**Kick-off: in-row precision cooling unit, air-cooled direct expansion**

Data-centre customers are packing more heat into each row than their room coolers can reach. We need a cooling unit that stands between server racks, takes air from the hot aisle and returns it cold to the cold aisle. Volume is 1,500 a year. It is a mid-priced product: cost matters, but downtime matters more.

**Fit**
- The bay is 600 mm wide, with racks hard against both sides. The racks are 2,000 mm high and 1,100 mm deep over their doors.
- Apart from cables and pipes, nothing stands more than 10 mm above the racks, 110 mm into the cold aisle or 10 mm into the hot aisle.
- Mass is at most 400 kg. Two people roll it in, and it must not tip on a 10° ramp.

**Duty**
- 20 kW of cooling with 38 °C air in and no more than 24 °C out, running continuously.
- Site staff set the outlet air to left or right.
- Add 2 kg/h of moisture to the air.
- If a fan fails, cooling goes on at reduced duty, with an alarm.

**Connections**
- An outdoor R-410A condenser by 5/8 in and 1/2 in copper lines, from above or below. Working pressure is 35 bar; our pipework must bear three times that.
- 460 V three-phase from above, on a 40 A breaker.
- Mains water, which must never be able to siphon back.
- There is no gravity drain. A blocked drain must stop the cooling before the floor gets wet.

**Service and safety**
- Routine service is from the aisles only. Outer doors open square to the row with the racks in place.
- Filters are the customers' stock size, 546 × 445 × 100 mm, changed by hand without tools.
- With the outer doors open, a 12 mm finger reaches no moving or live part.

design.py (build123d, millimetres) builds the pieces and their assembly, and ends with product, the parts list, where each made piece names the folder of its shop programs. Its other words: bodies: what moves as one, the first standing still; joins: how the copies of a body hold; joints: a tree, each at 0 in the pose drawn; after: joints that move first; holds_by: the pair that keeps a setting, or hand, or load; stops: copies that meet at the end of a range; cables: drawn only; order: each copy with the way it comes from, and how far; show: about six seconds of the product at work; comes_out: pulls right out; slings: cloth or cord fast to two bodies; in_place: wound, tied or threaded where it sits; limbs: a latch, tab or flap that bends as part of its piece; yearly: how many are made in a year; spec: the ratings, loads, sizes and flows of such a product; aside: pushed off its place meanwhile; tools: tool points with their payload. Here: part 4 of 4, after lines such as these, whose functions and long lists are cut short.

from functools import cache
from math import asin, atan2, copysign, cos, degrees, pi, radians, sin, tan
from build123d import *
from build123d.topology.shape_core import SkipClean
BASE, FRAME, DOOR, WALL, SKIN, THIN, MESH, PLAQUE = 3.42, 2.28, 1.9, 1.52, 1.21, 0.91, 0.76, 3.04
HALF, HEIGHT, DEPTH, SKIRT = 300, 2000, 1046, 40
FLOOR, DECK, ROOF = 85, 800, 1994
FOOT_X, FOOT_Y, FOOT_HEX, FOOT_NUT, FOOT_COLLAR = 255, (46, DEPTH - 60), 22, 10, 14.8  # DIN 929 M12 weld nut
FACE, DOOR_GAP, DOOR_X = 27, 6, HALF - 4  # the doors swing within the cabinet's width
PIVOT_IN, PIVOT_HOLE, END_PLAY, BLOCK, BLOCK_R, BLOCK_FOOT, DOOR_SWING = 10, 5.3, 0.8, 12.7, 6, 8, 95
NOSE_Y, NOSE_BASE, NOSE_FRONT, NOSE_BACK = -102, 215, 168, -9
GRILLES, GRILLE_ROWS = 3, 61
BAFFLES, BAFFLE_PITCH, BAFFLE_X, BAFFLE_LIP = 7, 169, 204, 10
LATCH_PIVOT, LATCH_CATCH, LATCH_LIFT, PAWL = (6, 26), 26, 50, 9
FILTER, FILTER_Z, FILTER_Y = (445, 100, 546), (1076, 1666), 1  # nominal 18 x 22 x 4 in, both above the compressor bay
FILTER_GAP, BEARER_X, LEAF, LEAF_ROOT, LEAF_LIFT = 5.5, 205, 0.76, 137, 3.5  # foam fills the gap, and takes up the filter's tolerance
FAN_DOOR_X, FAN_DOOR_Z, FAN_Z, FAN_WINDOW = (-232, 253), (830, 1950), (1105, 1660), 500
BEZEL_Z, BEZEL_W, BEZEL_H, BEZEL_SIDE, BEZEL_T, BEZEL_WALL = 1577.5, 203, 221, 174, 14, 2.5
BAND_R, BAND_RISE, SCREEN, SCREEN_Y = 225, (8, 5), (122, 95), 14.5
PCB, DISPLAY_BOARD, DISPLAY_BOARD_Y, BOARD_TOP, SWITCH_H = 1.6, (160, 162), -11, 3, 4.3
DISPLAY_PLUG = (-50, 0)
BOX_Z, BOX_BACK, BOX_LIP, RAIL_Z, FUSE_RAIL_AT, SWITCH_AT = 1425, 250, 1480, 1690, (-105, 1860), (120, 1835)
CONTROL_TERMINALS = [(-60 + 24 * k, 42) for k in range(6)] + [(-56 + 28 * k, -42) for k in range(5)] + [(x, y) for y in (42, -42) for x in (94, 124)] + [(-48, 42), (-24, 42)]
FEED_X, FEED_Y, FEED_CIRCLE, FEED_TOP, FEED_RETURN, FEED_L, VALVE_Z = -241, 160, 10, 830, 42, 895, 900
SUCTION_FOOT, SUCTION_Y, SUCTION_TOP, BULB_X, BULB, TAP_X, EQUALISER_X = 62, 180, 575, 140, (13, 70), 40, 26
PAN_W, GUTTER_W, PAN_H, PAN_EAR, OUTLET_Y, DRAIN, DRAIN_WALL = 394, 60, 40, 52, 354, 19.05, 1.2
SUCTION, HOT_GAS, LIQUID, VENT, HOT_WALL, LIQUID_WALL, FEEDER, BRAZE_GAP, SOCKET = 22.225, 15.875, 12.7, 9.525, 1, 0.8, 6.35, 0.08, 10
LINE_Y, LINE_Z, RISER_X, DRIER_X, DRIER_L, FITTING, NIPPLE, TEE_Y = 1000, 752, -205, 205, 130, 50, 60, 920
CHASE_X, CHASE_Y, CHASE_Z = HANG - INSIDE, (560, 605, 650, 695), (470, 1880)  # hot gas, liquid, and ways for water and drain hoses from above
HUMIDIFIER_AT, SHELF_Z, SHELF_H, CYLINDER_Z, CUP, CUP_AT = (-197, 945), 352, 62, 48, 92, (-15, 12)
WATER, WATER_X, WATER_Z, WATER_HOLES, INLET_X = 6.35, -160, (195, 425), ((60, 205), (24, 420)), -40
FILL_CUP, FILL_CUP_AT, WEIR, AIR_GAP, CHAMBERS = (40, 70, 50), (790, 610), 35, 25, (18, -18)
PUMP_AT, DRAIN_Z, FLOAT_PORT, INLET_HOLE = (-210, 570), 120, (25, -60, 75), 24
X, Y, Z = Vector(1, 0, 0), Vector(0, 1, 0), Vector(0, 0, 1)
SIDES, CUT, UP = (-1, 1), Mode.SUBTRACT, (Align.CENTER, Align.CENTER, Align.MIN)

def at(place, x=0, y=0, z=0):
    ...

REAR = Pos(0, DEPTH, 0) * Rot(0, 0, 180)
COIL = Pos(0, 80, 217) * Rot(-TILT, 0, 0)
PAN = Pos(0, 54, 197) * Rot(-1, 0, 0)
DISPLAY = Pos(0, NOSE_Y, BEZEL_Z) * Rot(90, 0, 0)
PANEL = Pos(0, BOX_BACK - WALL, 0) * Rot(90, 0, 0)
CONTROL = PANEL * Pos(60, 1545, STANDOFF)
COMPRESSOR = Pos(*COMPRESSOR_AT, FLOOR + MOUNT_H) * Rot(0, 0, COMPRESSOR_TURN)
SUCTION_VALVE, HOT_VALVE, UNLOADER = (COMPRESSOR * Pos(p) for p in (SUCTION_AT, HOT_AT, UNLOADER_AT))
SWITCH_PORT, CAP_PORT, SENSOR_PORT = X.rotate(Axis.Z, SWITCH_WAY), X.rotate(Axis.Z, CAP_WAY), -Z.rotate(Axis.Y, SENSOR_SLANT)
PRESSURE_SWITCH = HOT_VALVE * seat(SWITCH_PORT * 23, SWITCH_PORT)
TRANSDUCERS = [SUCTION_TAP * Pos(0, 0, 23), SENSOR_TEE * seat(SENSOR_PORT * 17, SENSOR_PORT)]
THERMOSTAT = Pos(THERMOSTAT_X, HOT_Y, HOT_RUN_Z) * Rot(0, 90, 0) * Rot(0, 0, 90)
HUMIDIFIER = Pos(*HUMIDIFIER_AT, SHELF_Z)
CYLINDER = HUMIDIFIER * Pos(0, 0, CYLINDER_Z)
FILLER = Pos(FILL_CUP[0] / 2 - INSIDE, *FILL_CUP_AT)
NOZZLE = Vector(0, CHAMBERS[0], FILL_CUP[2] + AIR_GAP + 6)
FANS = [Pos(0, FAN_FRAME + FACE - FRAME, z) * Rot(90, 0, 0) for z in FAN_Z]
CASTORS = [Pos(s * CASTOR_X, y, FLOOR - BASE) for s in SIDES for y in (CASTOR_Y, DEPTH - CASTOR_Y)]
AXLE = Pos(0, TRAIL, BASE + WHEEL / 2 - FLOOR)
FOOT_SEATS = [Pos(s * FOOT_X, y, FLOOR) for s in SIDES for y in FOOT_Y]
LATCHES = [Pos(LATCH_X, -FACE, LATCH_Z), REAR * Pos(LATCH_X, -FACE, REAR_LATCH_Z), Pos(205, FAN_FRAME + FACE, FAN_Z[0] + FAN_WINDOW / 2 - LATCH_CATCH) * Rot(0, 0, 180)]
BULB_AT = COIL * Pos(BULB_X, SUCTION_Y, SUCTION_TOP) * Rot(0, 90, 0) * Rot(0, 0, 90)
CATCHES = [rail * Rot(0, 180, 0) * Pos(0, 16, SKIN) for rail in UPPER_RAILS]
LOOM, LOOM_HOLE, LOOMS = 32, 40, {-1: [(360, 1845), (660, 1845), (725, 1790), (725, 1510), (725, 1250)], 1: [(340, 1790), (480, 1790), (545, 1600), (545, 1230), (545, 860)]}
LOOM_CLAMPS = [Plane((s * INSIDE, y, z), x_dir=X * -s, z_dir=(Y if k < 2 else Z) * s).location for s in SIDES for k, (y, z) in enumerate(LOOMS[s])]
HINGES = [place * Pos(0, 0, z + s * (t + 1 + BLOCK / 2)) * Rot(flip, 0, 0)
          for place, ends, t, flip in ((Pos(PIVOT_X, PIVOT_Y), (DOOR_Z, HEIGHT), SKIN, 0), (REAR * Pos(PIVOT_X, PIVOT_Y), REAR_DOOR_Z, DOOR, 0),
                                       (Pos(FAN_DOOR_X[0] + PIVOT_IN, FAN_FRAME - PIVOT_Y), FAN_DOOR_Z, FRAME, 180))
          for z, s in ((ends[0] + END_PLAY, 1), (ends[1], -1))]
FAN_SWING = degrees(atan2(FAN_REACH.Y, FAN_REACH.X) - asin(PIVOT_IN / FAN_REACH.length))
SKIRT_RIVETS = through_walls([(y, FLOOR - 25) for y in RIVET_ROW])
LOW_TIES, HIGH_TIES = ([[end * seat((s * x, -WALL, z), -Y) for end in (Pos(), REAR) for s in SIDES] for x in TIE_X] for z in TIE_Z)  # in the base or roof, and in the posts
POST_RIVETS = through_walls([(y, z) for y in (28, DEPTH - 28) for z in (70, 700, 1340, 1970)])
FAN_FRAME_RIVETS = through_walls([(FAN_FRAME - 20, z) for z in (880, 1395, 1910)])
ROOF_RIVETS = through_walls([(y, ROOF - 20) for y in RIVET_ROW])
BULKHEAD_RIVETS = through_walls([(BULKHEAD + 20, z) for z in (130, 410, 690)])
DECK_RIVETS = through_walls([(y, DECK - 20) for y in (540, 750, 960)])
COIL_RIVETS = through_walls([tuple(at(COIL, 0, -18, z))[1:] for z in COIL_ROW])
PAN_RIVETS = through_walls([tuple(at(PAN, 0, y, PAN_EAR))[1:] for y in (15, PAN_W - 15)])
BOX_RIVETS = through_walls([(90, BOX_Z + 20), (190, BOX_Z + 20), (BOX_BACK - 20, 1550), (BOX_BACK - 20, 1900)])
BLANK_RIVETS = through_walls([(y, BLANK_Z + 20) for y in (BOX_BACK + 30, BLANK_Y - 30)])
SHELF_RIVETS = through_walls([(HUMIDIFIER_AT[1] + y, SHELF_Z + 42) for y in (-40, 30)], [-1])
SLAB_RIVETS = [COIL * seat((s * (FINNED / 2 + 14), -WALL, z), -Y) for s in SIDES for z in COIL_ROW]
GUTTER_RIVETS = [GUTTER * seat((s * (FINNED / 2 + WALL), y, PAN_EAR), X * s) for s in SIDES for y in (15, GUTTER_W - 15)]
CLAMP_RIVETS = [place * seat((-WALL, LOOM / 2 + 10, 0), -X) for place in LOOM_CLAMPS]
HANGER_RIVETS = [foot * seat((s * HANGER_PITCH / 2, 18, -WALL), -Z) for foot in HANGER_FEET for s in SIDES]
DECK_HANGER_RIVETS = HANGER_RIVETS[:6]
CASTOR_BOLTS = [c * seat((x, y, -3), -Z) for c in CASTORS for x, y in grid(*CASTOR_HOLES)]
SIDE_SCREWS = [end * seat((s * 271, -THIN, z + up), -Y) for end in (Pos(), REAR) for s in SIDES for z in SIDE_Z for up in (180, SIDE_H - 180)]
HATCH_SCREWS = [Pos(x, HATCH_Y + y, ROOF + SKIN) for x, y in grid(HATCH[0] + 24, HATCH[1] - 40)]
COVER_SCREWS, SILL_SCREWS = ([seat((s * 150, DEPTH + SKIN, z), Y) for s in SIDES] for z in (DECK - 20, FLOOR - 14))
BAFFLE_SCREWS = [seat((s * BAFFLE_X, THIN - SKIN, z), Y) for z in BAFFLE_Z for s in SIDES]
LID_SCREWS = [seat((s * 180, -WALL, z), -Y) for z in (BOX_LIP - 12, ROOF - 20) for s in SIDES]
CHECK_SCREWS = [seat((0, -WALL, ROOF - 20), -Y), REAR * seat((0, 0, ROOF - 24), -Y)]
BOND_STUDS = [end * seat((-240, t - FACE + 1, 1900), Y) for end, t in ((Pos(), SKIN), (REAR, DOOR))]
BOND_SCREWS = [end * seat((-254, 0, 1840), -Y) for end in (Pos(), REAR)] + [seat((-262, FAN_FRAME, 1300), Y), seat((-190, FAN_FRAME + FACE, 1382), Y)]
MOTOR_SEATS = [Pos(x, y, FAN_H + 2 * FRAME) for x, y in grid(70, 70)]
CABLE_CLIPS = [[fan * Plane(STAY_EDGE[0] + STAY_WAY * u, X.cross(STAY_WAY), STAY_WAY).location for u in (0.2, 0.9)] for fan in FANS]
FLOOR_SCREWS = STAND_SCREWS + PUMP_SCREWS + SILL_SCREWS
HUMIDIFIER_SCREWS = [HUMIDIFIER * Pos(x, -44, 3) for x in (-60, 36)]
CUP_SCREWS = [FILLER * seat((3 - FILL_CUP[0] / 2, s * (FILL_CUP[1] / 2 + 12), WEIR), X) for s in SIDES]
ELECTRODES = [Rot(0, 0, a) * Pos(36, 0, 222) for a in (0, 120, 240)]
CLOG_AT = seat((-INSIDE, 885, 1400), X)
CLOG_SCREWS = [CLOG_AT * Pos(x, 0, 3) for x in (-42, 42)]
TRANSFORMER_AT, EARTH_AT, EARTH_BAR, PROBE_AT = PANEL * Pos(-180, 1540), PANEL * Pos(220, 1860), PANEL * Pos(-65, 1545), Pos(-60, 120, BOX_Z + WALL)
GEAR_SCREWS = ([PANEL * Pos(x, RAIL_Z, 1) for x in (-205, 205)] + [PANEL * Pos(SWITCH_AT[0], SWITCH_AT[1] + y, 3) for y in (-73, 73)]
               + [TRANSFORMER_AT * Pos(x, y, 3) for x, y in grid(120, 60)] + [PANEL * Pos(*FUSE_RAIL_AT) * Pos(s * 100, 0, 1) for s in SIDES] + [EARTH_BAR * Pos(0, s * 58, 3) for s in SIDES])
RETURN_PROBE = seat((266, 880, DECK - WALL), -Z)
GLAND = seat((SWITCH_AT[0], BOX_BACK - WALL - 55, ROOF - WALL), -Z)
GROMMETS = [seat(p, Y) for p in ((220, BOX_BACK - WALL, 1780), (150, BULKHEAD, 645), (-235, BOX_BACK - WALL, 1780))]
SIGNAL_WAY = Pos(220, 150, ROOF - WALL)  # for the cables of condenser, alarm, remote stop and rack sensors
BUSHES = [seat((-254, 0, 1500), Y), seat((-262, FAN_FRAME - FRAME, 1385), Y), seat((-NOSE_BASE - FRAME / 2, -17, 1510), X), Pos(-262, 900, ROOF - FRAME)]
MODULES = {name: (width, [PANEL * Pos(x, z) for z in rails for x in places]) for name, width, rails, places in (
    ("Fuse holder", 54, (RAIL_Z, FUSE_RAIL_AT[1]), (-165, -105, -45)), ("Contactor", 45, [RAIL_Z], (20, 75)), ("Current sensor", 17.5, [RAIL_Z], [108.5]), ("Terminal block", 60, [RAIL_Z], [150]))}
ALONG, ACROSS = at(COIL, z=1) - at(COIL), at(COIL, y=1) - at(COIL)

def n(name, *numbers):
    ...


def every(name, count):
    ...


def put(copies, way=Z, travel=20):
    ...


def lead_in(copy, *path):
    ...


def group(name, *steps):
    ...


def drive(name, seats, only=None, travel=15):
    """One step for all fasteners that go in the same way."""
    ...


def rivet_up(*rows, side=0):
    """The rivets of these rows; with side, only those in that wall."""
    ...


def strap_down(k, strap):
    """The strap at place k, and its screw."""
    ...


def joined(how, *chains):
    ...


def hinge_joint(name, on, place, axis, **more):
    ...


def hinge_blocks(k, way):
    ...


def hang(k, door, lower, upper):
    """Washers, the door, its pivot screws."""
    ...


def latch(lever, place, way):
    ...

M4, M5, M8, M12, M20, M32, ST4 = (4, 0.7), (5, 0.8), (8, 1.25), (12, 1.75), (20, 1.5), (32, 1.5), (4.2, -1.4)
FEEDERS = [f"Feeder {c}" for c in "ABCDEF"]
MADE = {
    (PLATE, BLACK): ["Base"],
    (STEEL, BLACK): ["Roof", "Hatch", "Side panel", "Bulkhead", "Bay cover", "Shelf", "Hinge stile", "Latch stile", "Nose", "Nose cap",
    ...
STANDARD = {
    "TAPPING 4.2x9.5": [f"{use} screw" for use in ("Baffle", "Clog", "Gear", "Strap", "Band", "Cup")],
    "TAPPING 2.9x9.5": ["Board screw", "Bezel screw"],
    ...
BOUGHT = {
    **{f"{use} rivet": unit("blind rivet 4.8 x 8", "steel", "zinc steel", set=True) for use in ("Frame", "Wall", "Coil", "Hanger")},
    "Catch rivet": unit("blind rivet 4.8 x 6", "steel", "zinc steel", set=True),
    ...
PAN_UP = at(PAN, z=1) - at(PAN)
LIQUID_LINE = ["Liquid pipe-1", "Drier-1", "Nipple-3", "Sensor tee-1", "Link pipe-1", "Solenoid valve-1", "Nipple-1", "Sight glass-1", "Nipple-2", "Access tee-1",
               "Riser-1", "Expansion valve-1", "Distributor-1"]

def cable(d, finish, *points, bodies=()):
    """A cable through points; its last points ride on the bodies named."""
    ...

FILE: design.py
def terminal(name, k, side):
    """Three points that lead out of the top (1) or bottom (-1) of a device on a rail."""
    return [at(MODULES[name][1][k], 0, side * z, out) for z, out in ((40, 35), (60, 50), (60, 90))]


def board_terminal(k):
    """Three points that lead out of a terminal's mouth, over the board's edge."""
    x, y = CONTROL_TERMINALS[k]
    return [at(CONTROL, x, y + copysign(out, y), z) for out, z in ((4, 5), (18, 9), (18, 85))]


def loom(side, k, clamps):
    """Place k of a loom, from the electric box through so many of its clamps."""
    start, u, v = GROMMETS[1 - side].position, 10 * cos(radians(36 * k)), 10 * sin(radians(36 * k))
    middles = [at(place, LOOM / 2 + WALL) for place in LOOM_CLAMPS if place.position.X * side > 0]
    level = [start - Y * 100, start - Y * 8, start + Y * 12] + [p + Y * d for p in middles[:2] for d in (-12, 12)]
    return [p + (u, 0, v) for p in level] + [p + (u, v, d) for p in middles[2:clamps] for d in (12, -12)]

def harness(k, stop=None):
    """On from the main loom, behind the coil, into the compressor bay."""
    b, u, v = GROMMETS[1].position, 10 * cos(radians(36 * k)), 10 * sin(radians(36 * k))
    return loom(1, k, 5) + [(240 + u, 480, 825 + v), (b.X + u, 425 + v, 820), b + (u, v - 28, 25), b + (u, -12, -v), b + (u, 100, -v)][:stop]


def fan_lead(k, place):
    """The slack for the door's swing hangs behind the stay, between a wall clamp and a clip near the hinge."""
    near, far = CABLE_CLIPS[k]
    return [*loom(-1, place, 5 - 2 * k), (-245, 740, FAN_Z[k] + 90), at(near, -9, 0, -20), at(far, -9, 0, 20), at(FANS[k], -100, 50, 225), at(FANS[k], -63, 16, 220)]


RED, GREY, EARTH = "#b8452e plastic", "grey plastic", "green plastic"
BEHIND = [(60, 580, 655), (-20, 600, 640)]
HINGE_LOOP = [(-258, -14, 1488), (-258, -15, 1466), (-245, -15, 1453), (-232, -16, 1466), (-231, -17, 1498)]  # the display lead's slack hangs in the hinge stile


def across_bay(k, stop=None):
    """On from the harness, down the wall beside the compressor, then up across it to the suction pipe."""
    u, v = 6 * cos(radians(72 * k)), 6 * sin(radians(72 * k))
    return [Vector(p) + (u, v, u) for p in ((215, 610, 590), (268, 700, 480), (270, 860, 260), (262, 945, 150), (205, 955, 200), (130, 945, 310), (30, 915, 440), (-28, 890, 560))][:stop]


CABLES = [
    cable(16, "black rubber", at(GLAND, z=-11), at(GLAND, z=40), at(PANEL, SWITCH_AT[0], SWITCH_AT[1] + 65, 55)),
    cable(5, EARTH, at(GLAND, z=-11), at(GLAND, z=40), at(EARTH_AT, -30, 70, 40), at(EARTH_AT, 0, 6, 1)),  # the supply's earth, under the first nut
    cable(5, EARTH, at(EARTH_AT, 0, -6, 7.5), at(EARTH_AT, -10, -40, 100), at(EARTH_BAR, 0, 70, 100), at(EARTH_BAR, 0, 40, 12)),
    *[cable(4, EARTH, at(EARTH_BAR, 0, 20 * s, 12), at(EARTH_BAR, 0, 20 * s, 110), *loom(s, 5, 0)[:3]) for s in SIDES],
    cable(12, "black rubber", *[at(PANEL, SWITCH_AT[0], SWITCH_AT[1] - y, 55) for y in (65, 80)], *terminal("Terminal block", 0, 1)[1::-1]),
    # fuses: transformer, compressor, humidifier; then each fan, and the pump with the crankcase heater
    *[cable(8, "black rubber", *terminal("Terminal block", 0, 1), at(PANEL, 40, RAIL_Z + 70, 95 + 4 * k), *terminal("Fuse holder", k, 1)[::-1]) for k in range(6)],
    *[cable(8, "black rubber", *terminal("Fuse holder", k + 1, -1), at(PANEL, -10, RAIL_Z, 90 + 9 * k), *terminal("Contactor", k, 1)[::-1]) for k in range(2)],
    cable(6, "black rubber", *terminal("Fuse holder", 0, -1)[:2], at(TRANSFORMER_AT, 0, 45, 60)),
    cable(9, RED, *terminal("Contactor", 0, -1), *harness(0), *across_bay(0, 5), at(COMPRESSOR, -20, 122, 190), at(COMPRESSOR, -20, 120, 225)),
    cable(4, RED, *terminal("Fuse holder", 5, -1), *harness(1), *across_bay(1, 5), at(COMPRESSOR, -34, 122, 190), at(COMPRESSOR, -34, 120, 225)),  # crankcase heater
    cable(6, RED, *terminal("Contactor", 1, -1), *terminal("Current sensor", 0, -1)[::-1]),
    cable(6, RED, *terminal("Current sensor", 0, 1), *harness(2), *BEHIND, (-130, 760, 660), at(CYLINDER, 40, -35, 272), at(CYLINDER * ELECTRODES[0], z=30)),
    cable(5, RED, *terminal("Fuse holder", 5, -1), *harness(3), *BEHIND[:1], (-180, 620, 500), (PUMP_AT[0] + 20, PUMP_AT[1] + 30, FLOOR + 160)),
    *[cable(7, "black rubber", *terminal("Fuse holder", 3 + k, -1), *fan_lead(k, 2 * k), bodies=["fan door"] * 4) for k in range(2)],
    # 24 V and signals
    cable(4, RED, at(TRANSFORMER_AT, 50, 0, 60), *board_terminal(0)[::-1]),
    *[cable(4, GREY, *board_terminal(1 + k), *terminal("Contactor", k, -1)[::-1]) for k in range(2)],
    cable(4, GREY, *board_terminal(3), *harness(6), (120, 700, 700), (112, 900, 705), (FITTING + NIPPLE, LINE_Y - 18, LINE_Z - 50)),
    cable(4, GREY, *board_terminal(4), *harness(7), *across_bay(2, 5), at(UNLOADER, 0, 60, -10), at(UNLOADER, 0, 27, 25)),
    cable(4, GREY, *board_terminal(5), *harness(8), *BEHIND, (-110, 780, 520), (-118, 930, 440), at(HUMIDIFIER, 62, 60, 96), at(HUMIDIFIER, 40, 58, SHELF_H + 18)),
    cable(4, GREY, *board_terminal(6), *harness(9), *across_bay(3, 6), (100, 935, 440), at(PRESSURE_SWITCH, 0, 0, 85), at(PRESSURE_SWITCH, 0, 0, 69)),
    cable(4, GREY, *board_terminal(15), *harness(9), (140, 700, 690), at(THERMOSTAT, -30, 24), at(THERMOSTAT, -9, 15)),
    cable(4, GREY, *board_terminal(6), *harness(9), *BEHIND[:1], (-160, 585, 500), (-183, 578, 310), (-185, 520, 245), Vector(*PUMP_AT, FLOOR + 8) + FLOAT_PORT),
    cable(4, GREY, *board_terminal(16), *harness(9, 3), (PUMP_AT[0] + 50, 435, 400), at(PAN, PUMP_AT[0] + 50, PAN_W - 15, PAN_H + 6)),
    cable(4, GREY, *board_terminal(7), *harness(1), *across_bay(4), (-10, 900, 635), (70, 915, 675), at(TRANSDUCERS[1], z=95), at(TRANSDUCERS[1], z=70)),
    cable(4, GREY, *board_terminal(7), *harness(1), *across_bay(0), (-45, 915, 615), (-70, 985, 600), at(TRANSDUCERS[0], z=95), at(TRANSDUCERS[0], z=70)),
    cable(4, GREY, *board_terminal(8), at(PROBE_AT, z=60), at(PROBE_AT, z=14)),
    cable(4, GREY, *board_terminal(8), at(PANEL, 108, RAIL_Z - 60, 95), at(MODULES["Current sensor"][1][0], z=75)),
    cable(4, GREY, *board_terminal(10), *harness(8), (225, 680, 700), (262, 830, 720), at(RETURN_PROBE, z=40), at(RETURN_PROBE, z=14)),
    cable(4, GREY, *board_terminal(8), *loom(-1, 4, 4), *[at(BUSHES[1], z=z) for z in (-40, -5, 8, 54)]),
    *[cable(4, GREY, *board_terminal(k), at(SIGNAL_WAY, x, z=-60), at(SIGNAL_WAY, x, z=8)) for k, x in ((11, -2.2), (12, 2.2))],  # the site's cables
    # each fan's speed signal, and its alarm contact
    *[cable(4, GREY, *board_terminal(j), *fan_lead(k, place + k), bodies=["fan door"] * 4) for j, place in ((9, 6), (13, 8)) for k in range(2)],
    cable(4, GREY, *board_terminal(10), (-150, 60, 1470), at(BUSHES[0], z=30), at(BUSHES[0], z=6), at(BUSHES[0], z=-4), *HINGE_LOOP, *[at(BUSHES[2], z=z) for z in (-4, 6, 25)],
          (-100, -60, 1560), at(DISPLAY, *DISPLAY_PLUG, BOARD_TOP - PCB), bodies=["display door"] * 7),
    # door bonds
    *[cable(3, EARTH, at(screw, z=2) - Z * 5, at(screw, z=10) - Z * 30, at(stud, z=10) - Z * 50, at(stud, z=2) - Z * 5, bodies=[door] * 2)
      for screw, stud, door in zip(BOND_SCREWS, BOND_STUDS, ("display door", "rear door"))],
    cable(3, EARTH, *[at(BOND_SCREWS[k], z=out) - Z * drop for k, out, drop in ((2, 2, 5), (2, 25, 25), (2, 55, 10), (3, 25, 45), (3, 2, 5))], bodies=["fan door"] * 2),
    cable(5, "clear", at(CLOG_AT, z=22) + Z * 33, at(BUSHES[3], z=-60), at(BUSHES[3], z=4)),

    cable(2, "copper", at(COIL, FEED_X, FEED_Y, VALVE_Z + 36), at(COIL, FEED_X, FEED_Y, VALVE_Z + 55), at(COIL, TAP_X + 10, SUCTION_Y, VALVE_Z + 55),
          at(COIL, TAP_X + 10, SUCTION_Y, SUCTION_TOP + 40), at(BULB_AT, 0, (SUCTION + BULB[0]) / 2, -BULB[1] / 2)),
    cable(6, "copper", (-45, 935, FLOOR), (-50, 935, 100), (-115, 945, 125), (WATER_X + 38, HUMIDIFIER_AT[1], WATER_Z[0] - 15), (WATER_X + 14, HUMIDIFIER_AT[1], WATER_Z[0])),
    cable(8, "clear", at(HUMIDIFIER, INLET_X + 8, -7, WATER_Z[1] - SHELF_Z), (-236, 880, 428), (-255, 850, 480), at(FILLER, 0, 56, WEIR), *[at(FILLER * Pos(NOZZLE), y=y) for y in (20, 6)]),
    cable(16, "clear", *[at(FILLER, 0, CHAMBERS[0], z) for z in (-15, -130)], (-235, 830, 400), *[at(HUMIDIFIER, 0, y, 23) for y in (-60, -28)]),
    cable(16, "clear", *[at(FILLER, 0, CHAMBERS[1], z) for z in (-15, -190)], (-262, 830, 342), at(HUMIDIFIER * Pos(CUP_AT) * Rot(0, 0, -35), 0, -CUP / 2, -20)),
    cable(16, "clear", at(HUMIDIFIER, *CUP_AT, -25) - Y * CUP / 2, at(HUMIDIFIER, *CUP_AT, -30) - Y * CUP, (-215, 720, 260), (PUMP_AT[0], PUMP_AT[1] + 93, FLOOR + 75)),
    cable(12, "clear", (PUMP_AT[0] - 25, PUMP_AT[1] + 85, FLOOR + 100), (-238, 720, FLOOR + 95), (-230, 830, FLOOR + 50), (-225, 850, FLOOR)),
]
SWITCHGEAR, UPPER_FUSES = [*every("Fuse holder", 3), *every("Contactor", 2), "Current sensor-1", "Terminal block-1"], n("Fuse holder", 4, 5, 6)
DISPLAY_DOOR = ["Hinge stile-1", "Latch stile-1", "Nose-1", *every("Nose cap", 2), "Badge-1", "Nameplate-1", "Bezel-1", "Keypad-1", "Screen-1", "Display board-1",
                *every("Board screw", 6), *every("Bezel screw", 4), "Display latch-1", "Buffer-1", "Small grommet-3", *n("Door stud", 1, 3), *n("Door nut", 1, 3)]
STRAPPED = {"Hot gas strap": ["Hot gas stub-1"] * 2, "Steam strap": ["Steam lance-1"] * 2,
            "Liquid strap": ["Liquid pipe-1", "Riser-1", "Liquid pipe-1", "Nipple-3", "Liquid stub-1", "Liquid stub-1"]}

product = {
    "name": "In-row precision cooling unit",
    "yearly": 1500,
    "pieces": {
        **{name: {"folder": name.lower().replace(" ", "_").replace("-", "_"), "material": material, "finish": finish} for (material, finish), names in MADE.items() for name in names},
        **{name: {"bought": size} for size, names in STANDARD.items() for name in names},
        **BOUGHT,
    },
    "bodies": {
        "frame": ["Base-1"],
        "display door": DISPLAY_DOOR,
        "rear door": ["Rear door-1", *every("Door cap", 2), *every("Filter rail", 4), *every("Filter bearer", 2), *every("Filter stop", 2), "Rear latch-1", "Buffer-2", "Brush strip-1",
                      *every("Filter seal", 2), *every("Filter catch", 2), *every("Catch rivet", 4), *n("Door stud", 2, 4), *n("Door nut", 2, 4)],
        "fan door": ["Fan door-1", *every("Inlet ring", 2), *every("Fan guard", 2), *every("Guard screw", 8), *every("Guard nut", 8),
                     *every("Fan bracket", 2), *every("Fan stay", 2), *every("Fan motor", 2), *every("Motor screw", 8),
                     *every("Bracket screw", 12), *every("Bracket nut", 12), *every("Cable clip", 4), "Fan latch-1", "Buffer-3", "Bond screw-4"],
        "display latch": ["Display lever-1"], "rear latch": ["Rear lever-1"], "fan latch": ["Fan lever-1"], "disconnect": ["Switch handle-1"],
        **{f"fan {k}": [f"Fan wheel-{k}"] for k in (1, 2)}, **{f"filter {k}": [f"Filter-{k}"] for k in (1, 2)},
        **{f"{body} {k}": [f"{piece}-{k}"] for body, piece in (("swivel", "Castor fork"), ("wheel", "Castor wheel")) for k in (1, 2, 3, 4)},
        **{f"foot {k}": [f"Levelling foot-{k}", f"Lock nut-{k}"] for k in (1, 2, 3, 4)},
    },
    "joins": [
        # spot and projection welds, and TIG seams on the caps and pans
        *joined("weld", ["Hinge stile-1", "Nose-1", "Latch stile-1"], ["Nose cap-1", "Nose-1", "Nose cap-2"], ["Nose cap-3", *every("Grille", GRILLES), "Nose cap-4"],
                *[["Panel stile-1", part, "Panel stile-2"] for part in (*every("Grille", GRILLES), "Kick rail-1", "Top rail-1")],
                *[["Rear door-1", part] for part in every("Door cap", 2) + every("Filter rail", 4) + every("Filter bearer", 2) + every("Filter stop", 2)], *[["Base-1", part] for part in every("Foot nut", 4)],
                ["Door stud-1", "Nose-1"], ["Door stud-3", "Hinge stile-1"], *[[part, "Rear door-1"] for part in n("Door stud", 2, 4)],
                ["Pan end-1", "Drain pan-1", "Pan end-2"], ["Drain pan-1", "Drain pipe-1"], ["Gutter end-1", "Gutter-1", "Gutter end-2"], ["Gutter-1", "Downpipe-1"]),
        # torch-brazed under nitrogen
        *joined("solder", LIQUID_LINE, *[["Distributor-1", f"{f}-1", "Coil slab-1"] for f in FEEDERS], ["Coil slab-1", "Header-1"], ["Discharge valve-1", "Hot gas pipe-1", "Hot gas tap-1"],
                ["Header cap-1", "Header-1", "Header elbow-1", "Suction pipe-1", "Suction valve-1"], ["Expansion valve-1", "Equaliser-1", "Suction pipe-1", "Suction tap-1"],
                ["Compressor-1", "Vent pipe-1", "Unloader-1"],
                *[[f"{line} {part}-1" for part in ("pipe", "coupling", "stub", "cap")] for line in ("Hot gas", "Liquid")], ["Steam lance-1", "Lance cap-1"]),
        *joined("glue", ["Badge-1", "Hinge stile-1"], ["Nameplate-1", "Latch stile-1", "Buffer-1"], ["Buffer-2", "Rear door-1", "Brush strip-1"], ["Buffer-3", "Fan door-1"],
                ["Gasket-1", "Fan frame-1"], ["Screen-1", "Display board-1"], ["Lagging-1", "Suction pipe-1"], ["Hot gas lagging-1", "Hot gas pipe-1"],
                *zip(every("Insulation", 4), every("Side panel", 4)), *[[f"Filter bearer-{k}", f"Filter seal-{k}", f"Filter stop-{k}"] for k in (1, 2)]),
        *joined("tie", *[[part, "Lagging-1"] for part in every("Lagging tie", 3)]),
        *joined("press", *[[part, "Electric box-1"] for part in every("Clinch nut", 4) + every("Standoff", 8) + ["Earth stud-1"]],
                *[[part, "Roof-1"] for part in n("Clinch nut", 5, 6, 7, 8)], *[[part, "Base-1"] for part in every("Panel stud", 2) + every("Mount nut", 4)]),
        # push fits: the cylinder seals on an O-ring in its base, and the hoses are held on their spigots by the clips
        *joined("press", ["Water pipe-1", "Humidifier base-1", "Steam cylinder-1", "Steam hose-1", "Steam elbow-1", "Long hose-1", "Steam lance-1"],
                *[[part, "Steam cylinder-1"] for part in every("Electrode boot", 3)]),
        *joined("snap", ["Display latch-1", "Latch stile-1"], ["Rear latch-1", "Rear door-1"], ["Fan latch-1", "Fan door-1"], ["Air probe-1", "Electric box-1"], ["Return probe-1", "Deck-1"],
                *[[f"Panel stud-{k}", f"Panel stile-{k}"] for k in (1, 2)], *[[part, "Mounting rail-1"] for part in SWITCHGEAR], *[[part, "Fuse rail-1"] for part in UPPER_FUSES]),
        *joined("clamp", *[[f"{strap}-{k}", line] for strap, lines in STRAPPED.items() for k, line in enumerate(lines, 1)],
                ["Bulb-1", "Suction pipe-1"], ["Pan switch-1", "Drain pan-1"], ["Cylinder band-1", "Steam cylinder-1"],
                ["Pipe clamp-1", "Hot gas pipe-1", "Pipe clamp-2"], ["Pipe thermostat-1", "Hot gas pipe-1"], ["Hose clip-1", "Steam hose-1", "Hose clip-2"], ["Hose clip-3", "Long hose-1", "Hose clip-4"],
                *[[f"Feeder {a}-1", f"Feeder spacer-{k}", f"Feeder {b}-1"] for k, (a, b) in enumerate(("AB", "AD", "CF", "EF"), 1)],
                *[[f"Cable clip-{2 * k - 1}", f"Fan stay-{k}", f"Cable clip-{2 * k}"] for k in (1, 2)]),
        *joined("crimp", ["Water union-1", "Water pipe-1"]),
    ],
    "joints": [
        hinge_joint("display door", "frame", at(HINGES[0]), -Z, range=[0, DOOR_SWING], after={"display latch": LATCH_LIFT}),
        hinge_joint("rear door", "frame", at(HINGES[2]), -Z, range=[0, DOOR_SWING], after={"rear latch": LATCH_LIFT}),
        hinge_joint("fan door", "frame", at(HINGES[4]), Z, range=[0, FAN_SWING], after={"rear door": DOOR_SWING, "fan latch": LATCH_LIFT}),
        *[hinge_joint(f"{door} latch", f"{door} door", at(place, 0, *LATCH_PIVOT), at(place) - at(place, 1), range=[0, LATCH_LIFT],
                      holds_by=[f"{door.title()} latch-1", f"{door.title()} lever-1"], after=after)
          for door, place, after in zip(("display", "rear", "fan"), LATCHES, ({}, {}, {"rear door": DOOR_SWING}))],
        hinge_joint("disconnect", "frame", at(PANEL, *SWITCH_AT), Y, range=[0, 90], holds_by=["Disconnect-1", "Switch handle-1"], after={"display door": 90}),  # off to on
        *[hinge_joint(f"fan {k}", "fan door", at(fan), Y) for k, fan in enumerate(FANS, 1)],
        *[hinge_joint(f"swivel {k}", "frame", at(c), Z) for k, c in enumerate(CASTORS, 1)],
        *[hinge_joint(f"wheel {k}", f"swivel {k}", at(c * AXLE), X) for k, c in enumerate(CASTORS, 1)],
        # with its lock nut backed off, a foot also screws 40 down and lifts the unit off its castors
        *[{"name": f"foot {k}", "type": "screw", "on": "frame", "moves": f"foot {k}", "at": at(s), "axis": Z, "pitch": M12[1],
           "range": [0, 360 * (FLOOR - BASE - FOOT_NUT - FOOT_HEX) / M12[1]], "holds_by": [f"Lock nut-{k}", "Base-1"]} for k, s in enumerate(FOOT_SEATS, 1)],
        *[{"name": f"filter {k}", "type": "slide", "on": "rear door", "moves": f"filter {k}", "at": at(REAR, 0, FILTER[1] / 2, z), "axis": -X, "range": [0, FILTER[0] + 30],
           "comes_out": True, "after": {"rear door": DOOR_SWING, f"catch {k}": LEAF_LIFT}} for k, z in enumerate(FILTER_Z, 1)],
    ],
    "stops": [{"joint": joint, "at": angle, "between": pair} for joint, angle, pair in (
        ("display door", 0, ["Buffer-1", "Latch post-1"]), ("rear door", 0, ["Buffer-2", "Latch post-2"]),
        ("fan door", 0, ["Buffer-3", "Fan frame-1"]), ("fan door", FAN_SWING, ["Fan door-1", "Latch post-2"]),
        ("filter 1", 0, ["Filter-1", "Filter stop-1"]), ("filter 2", 0, ["Filter-2", "Filter stop-2"]))],
    "slings": [["Front check-1", "frame", "display door"], ["Rear check-1", "frame", "rear door"]],
    "limbs": [{"name": f"catch {k}", "of": f"Filter catch-{k}", "box": [(LEAF_ROOT, -11, -15), (FILTER[0], 11, 2)], "at": at(place, LEAF_ROOT), "axis": Y, "range": [0, LEAF_LIFT]}
              for k, place in enumerate(CATCHES, 1)],
    "cables": CABLES,
    "spec": {
        "size": [2 * HALF, DEPTH + FACE - NOSE_Y + BEZEL_T + BAND_RISE[0], HEIGHT], "grams": 335000, "volts": 460, "watts": 8600,
        "air": {"in": Y, "watts": 24200, "rise": 17, "inlet": 38},
        # a filter slides toward the aisle once the rear door stands open; pull is that way with the door shut
        "swap": {"pull": -X, "grip": "Filter-1", "release": "rear latch", "tools": False},
        "flows": [{"of": "R-410A", "bar": 35.2, "in": (CHASE_X, CHASE_Y[1], CHASE_Z[1] - 20), "out": (CHASE_X, CHASE_Y[0], CHASE_Z[1] - 20), "bore": 4}],
    },
    "order": [
        # each partition is riveted to the first wall as it goes in, and propped on its free side until the second wall is on
        put("Base-1"), put(every("Foot nut", 4) + every("Mount nut", 4), -Z), put(every("Panel stud", 2), Y, 12),
        put(every("Castor", 4) + every("Castor fork", 4) + every("Castor wheel", 4), -Z, 100), *drive("Castor bolt", CASTOR_BOLTS, travel=110), put(every("Castor nut", 16)),
        put(every("Levelling foot", 4), -Z, 180), put(every("Lock nut", 4), Z, 90),
        group("front post", put("Hinge post-1"), put("Small grommet-1", -Y), *hinge_blocks(1, -Y)), group("rear post", put("Hinge post-2"), *hinge_blocks(2, Y)),
        put("@front post", -X, 50), put("Latch post-1", X), put(n("Corner tie", 1, 2), -Y), *rivet_up(LOW_TIES[0][:2], LOW_TIES[1][:2]),
        put("Wall-1", -X), *rivet_up(SKIRT_RIVETS, POST_RIVETS[:4], side=-1),
        group("pan", put("Drain pan-1"), put("Pan end-1", -X), put("Pan end-2", X), put("Drain pipe-1", -PAN_UP)),
        lead_in("@pan", X * 2, Z * 1900), lead_in("Bulkhead-1", X * 0.5 + Z * 0.5, Y * 45, Z * 2000), *rivet_up(PAN_RIVETS, BULKHEAD_RIVETS, side=-1),
        put("Grommet-2", -Y), put("Pan switch-1", PAN_UP, 40), put("Drain cover-1", Y), put(n("Cover screw", 3, 4), Y),
        group("pump", put("Condensate pump-1"), put("Inlet grommet-1", -Y), put("Float switch-1", Z, 45)),
        lead_in("@pump", Y * 21 + Z * 0.2, Z * 2000), put(["Pipe stand-1", "Clamp stand-1"], Z, 2000), *drive("Floor screw", FLOOR_SCREWS, range(1, 7)),
        group("humidifier", put("Shelf-1"), put("Humidifier base-1", Z, 110), *drive("Humidifier screw", HUMIDIFIER_SCREWS), put("Steam cylinder-1", Z, 30), put("Cylinder band-1", Z, 70),
              put([*every("Electrode boot", 3), "Steam hose-1"], Z, 30), put(every("Hose clip", 2), Z, 60), put("Steam elbow-1", Z, 30)),
        lead_in("@humidifier", X * 2, Z * 1700), *rivet_up(SHELF_RIVETS), put("Band screw-1", X), put("Fill cup-1", X), *drive("Cup screw", CUP_SCREWS),
        put("Water pipe-1", -X, 140), put("Water union-1", X, 15),
        group("hot gas", put("Hot gas pipe-1"), put(["Hot gas coupling-1", "Pipe thermostat-1"]), put(["Discharge valve-1", "Hot gas tap-1"], -Z),
              put("Pressure switch-1", Plane(PRESSURE_SWITCH).z_dir), put("Pipe clamp-1", -X)),
        lead_in("@hot gas", X * 3, Z * 2000), put("Pipe clamp-2", X), put(every("Clamp screw", 2), X, 48),
        group("liquid line", put(LIQUID_LINE[0]), put("Liquid coupling-1"), *[put(part, way) for part, way in zip(LIQUID_LINE[1:11], [Y] * 4 + [-X] * 6)], put("Transducer-2", SENSOR_PORT)),
        lead_in("@liquid line", X * 3 + Y * 2, Z * 2000), put("Line grommet-1", Z, 70), *strap_down(1, "Liquid strap-1"),
        group("gutter", put("Gutter-1"), put("Gutter end-1", -X), put("Gutter end-2", X), put("Downpipe-1", -Z)), group("lance", put("Steam lance-1"), put("Lance cap-1", ALONG)),
        group("coil", put("Coil slab-1"), put("Header-1", X), put("Header cap-1", ALONG), put("Header elbow-1", -ALONG), put(["Coil flange-1", "Notched flange-1"], -ACROSS),
              put("@gutter", Y, 90), *drive("Coil rivet", SLAB_RIVETS + GUTTER_RIVETS), *[put(f"{f}-1", ACROSS, 90) for f in FEEDERS[::-1]], put("Distributor-1", ALONG),
              put("Expansion valve-1", ALONG), put("Suction pipe-1", ACROSS), put("Equaliser-1", ALONG), put("Suction valve-1", -Z), put("Suction tap-1", Y), put("Transducer-1", Y),
              put("Bulb-1", ALONG), put("@lance", -X, 80)),
        lead_in("@coil", ACROSS * -12, Z * 80, X * 3, Z * 1900), *rivet_up(COIL_RIVETS, side=-1),
        group("compressor", put("Compressor-1"), put(["Unloader-1", "Unloader coil-1"], Plane(COMPRESSOR).y_dir), put("Vent pipe-1", -Plane(COMPRESSOR).x_dir), put(every("Mount", 4), -Z)),
        lead_in("@compressor", Plane(COMPRESSOR).x_dir * 16, Z * 3, Plane(COMPRESSOR).x_dir * 550),
        *[step for part in ("Mount washer", "Mount bolt") for step in (put(n(part, 1, 3), Z, 2000), {"put": n(part, 2, 4), "path": [Z * 110, Y * 300]})],
        {"put": ["Lagging-1", *every("Feeder spacer", 4)], "in_place": "opened"}, {"put": ["Hot gas lagging-1"], "in_place": "wound"}, {"put": every("Lagging tie", 3), "in_place": "tied"},
        put(n("Pipe hanger", 8, 9), X), *strap_down(9, "Steam strap-1"), *strap_down(10, "Steam strap-2"),
        group("long hose", put("Long hose-1"), put(n("Hose clip", 3, 4), -Y)), put("@long hose", Y, 26),
        group("deck", put("Deck-1"), put(every("Pipe hanger", 3), -Z), *drive("Hanger rivet", DECK_HANGER_RIVETS), put("Return probe-1", -Z, 100),
              put(["Hot gas grommet-1", "Line grommet-2", *every("Blind grommet", 2)], -Z)),
        lead_in("@deck", Z * 45, X * 50, Y * 20, Z * 35, X * 600), *rivet_up(DECK_RIVETS, side=-1), *[step for k in (2, 3, 4) for step in strap_down(k, f"Liquid strap-{k}")],
        put(n("Pipe hanger", 4, 5), X, 550), put(n("Pipe hanger", 6, 7), X, 550), put(["Hot gas stub-1", "Liquid stub-1"], Z, 1400), put(["Hot gas cap-1", "Liquid cap-1"]),
        *strap_down(5, "Hot gas strap-1"), *strap_down(6, "Hot gas strap-2"), *strap_down(7, "Liquid strap-5"), *strap_down(8, "Liquid strap-6"),
        put(every("Cable clamp", 5), X), *rivet_up(HANGER_RIVETS, CLAMP_RIVETS, side=-1),
        put("@rear post", Y, 60), put("Latch post-2", Y, 60), put(n("Corner tie", 3, 4), Y), *rivet_up(LOW_TIES[0][2:], LOW_TIES[1][2:], POST_RIVETS[4:8]),
        *[group(f"fan {k}", put(f"Fan bracket-{k}"), put([f"Fan motor-{k}", f"Fan wheel-{k}"], Y, 280), put(f"Fan stay-{k}", -Y), put(n("Cable clip", 2 * k - 1, 2 * k), -Plane(CABLE_CLIPS[0][0]).x_dir),
                *drive("Motor screw", [f * s for f in FANS for s in MOTOR_SEATS], range(4 * k - 3, 4 * k + 1))) for k in (1, 2)],
        group("fan door", put("Fan door-1"), put(every("Inlet ring", 2), -Y), put(every("Fan guard", 2), Y), put(every("Guard screw", 8), Y), put(every("Guard nut", 8), -Y),
              put("@fan 1", -Y), put("@fan 2", -Y), put(every("Bracket screw", 12), Y), put(every("Bracket nut", 12) + ["Buffer-3"], -Y), put(["Fan latch-1", "Bond screw-4"], Y)),
        group("fan wall", put("Fan frame-1"), put(["Gasket-1", "Small grommet-2", "Bond screw-3"], Y), *hinge_blocks(3, Y),
              *hang(3, put("@fan door", Y, 280), *n("Long pivot", 3, 4)), latch("Fan lever-1", LATCHES[2], Y)),
        lead_in("@fan wall", X * 2, Z * 1300), *rivet_up(FAN_FRAME_RIVETS, side=-1), put("Clog switch-1", X), *drive("Clog screw", CLOG_SCREWS),

        group("electrics", put("Electric box-1"), put(every("Clinch nut", 4), Y), put(every("Standoff", 8) + ["Earth stud-1"], Y, 25), put("Air probe-1", Z, 100),
              put([*n("Grommet", 1, 3), "Earth lock washer-1", "Earth bar-1", "Mounting rail-1", "Fuse rail-1", "Transformer-1", "Control board-1"], -Y), put(["Disconnect-1", "Switch handle-1"], -Y),
              *drive("Gear screw", GEAR_SCREWS), put(every("Control screw", 8) + ["Earth washer-1"], -Y), put("Earth nut-1", -Y), put("Earth nut-2", -Y), put(SWITCHGEAR + UPPER_FUSES, -Y)),
        lead_in("@electrics", X * 1.5 + Y, Z * 600), lead_in("Blank-off-1", X * 2 + Y * 8, Z * 30, X * 600), *rivet_up(BOX_RIVETS, BLANK_RIVETS, side=-1),
        group("roof", put("Roof-1"), put(n("Clinch nut", 5, 6, 7), Y), put("Clinch nut-8", -Y), put(["Gland-1", "Signal grommet-1", *n("Blind grommet", 3, 4, 5, 6)], -Z), put(["Gland nut-1", "Small grommet-4"])),
        put("@roof", Z, 45), put(n("Corner tie", 5, 6), -Y), put(n("Corner tie", 7, 8), Y), *rivet_up(*HIGH_TIES), *rivet_up(ROOF_RIVETS, side=-1),
        group("second wall", put("Wall-2"), put(n("Cable clamp", 6, 7, 8, 9, 10), -X), *rivet_up(CLAMP_RIVETS, side=1)), put("@second wall", X, 40),
        *rivet_up(SKIRT_RIVETS, POST_RIVETS, PAN_RIVETS, BULKHEAD_RIVETS, COIL_RIVETS, DECK_RIVETS, FAN_FRAME_RIVETS, BOX_RIVETS, BLANK_RIVETS, ROOF_RIVETS, side=1),
        put("Hatch-1"), *drive("Hatch screw", HATCH_SCREWS), put("Bay cover-1", Y), *drive("Cover screw", COVER_SCREWS), put(n("Floor screw", 7, 8), Y),
        put("Box lid-1", -Y, 35), *drive("Lid screw", LID_SCREWS), *drive("Check screw", CHECK_SCREWS),
        *[step for k, s in enumerate((-1, -1, 1, 1), 1) for step in (group(f"side {k}", put(f"Side panel-{k}"), put(f"Insulation-{k}", X * -s, 40)), put(f"@side {k}", X * s, 40))],
        *drive("Side screw", SIDE_SCREWS), *drive("Bond screw", BOND_SCREWS, (1, 2)),
        group("rear door", put("Rear door-1"), put("Door cap-1", -Z), put("Door cap-2"), put(every("Filter bearer", 2) + every("Filter stop", 2), -Y), put(every("Filter rail", 4), -Y), put(n("Door stud", 2, 4), -Y),
              lead_in("Filter seal-1", -Y * 60, -X * 460), lead_in("Filter seal-2", -Y * 60, -X * 460), put(every("Filter catch", 2), Z, 15), put(every("Catch rivet", 4), Z, 15),
              put(["Buffer-2", "Brush strip-1", *n("Door nut", 2, 4)], -Y), put("Rear latch-1", Y), put(every("Filter", 2), -X, FILTER[0] + 30)),
        *hang(2, put("@rear door", Y, 130), *n("Long pivot", 1, 2)), latch("Rear lever-1", LATCHES[1], Y),
        group("display", put("Bezel-1"), put("Keypad-1", Y), put("Screen-1", Y), put("Display board-1", Y), put(every("Board screw", 6), Y)),
        group("display door", put("Nose-1"), put("Nose cap-1", -Z), put("Nose cap-2"), put("Hinge stile-1", -X), put("Latch stile-1", X), put(n("Door stud", 1, 3), Y),
              put(["Badge-1", "Nameplate-1", "Display latch-1"], -Y), put(["Buffer-1", *n("Door nut", 1, 3)], Y),
              put("Small grommet-3", -X), put("@display", -Y), put(every("Bezel screw", 4), Y)),
        group("discharge panel", *[put(part) for part in every("Grille", GRILLES)], put("Nose cap-3", -Z), put("Nose cap-4"), put("Panel stile-1", -X), put("Panel stile-2", X), put("Kick rail-1", -Y),
              put("Top rail-1", Y), put(every("Baffle", BAFFLES), Y, 65), *drive("Baffle screw", BAFFLE_SCREWS)),
        *hang(1, put("@display door", -Y, 40), *n("Pivot screw", 1, 2)), latch("Display lever-1", LATCHES[0], -Y),
        lead_in("@discharge panel", -Y * 5.5, -Z * 28, -Y * 150), {**put(every("Panel screw", 2), -Y), "aside": dict.fromkeys([*DISPLAY_DOOR, "Display lever-1"], -Y * 600)},
        {"put": ["Front check-1", "Rear check-1"], "in_place": "tied"},  # with the doors open, their eyes go under the screws and nuts
    ],
    "show": [{"move": {"display latch": LATCH_LIFT, "rear latch": LATCH_LIFT}, "seconds": 0.4}, {"move": {"display door": 90, "rear door": DOOR_SWING}, "seconds": 1.2},
             {"move": {"disconnect": 90}, "seconds": 0.4}, {"light": True, "move": {"fan 1": 720, "fan 2": 720}, "seconds": 1.5, "steady": True},
             {"light": False, "move": {"disconnect": 0, "fan latch": LATCH_LIFT}, "seconds": 0.5}, {"move": {"fan door": 85, "fan 1": 1440, "fan 2": 1440}, "seconds": 2}],
}
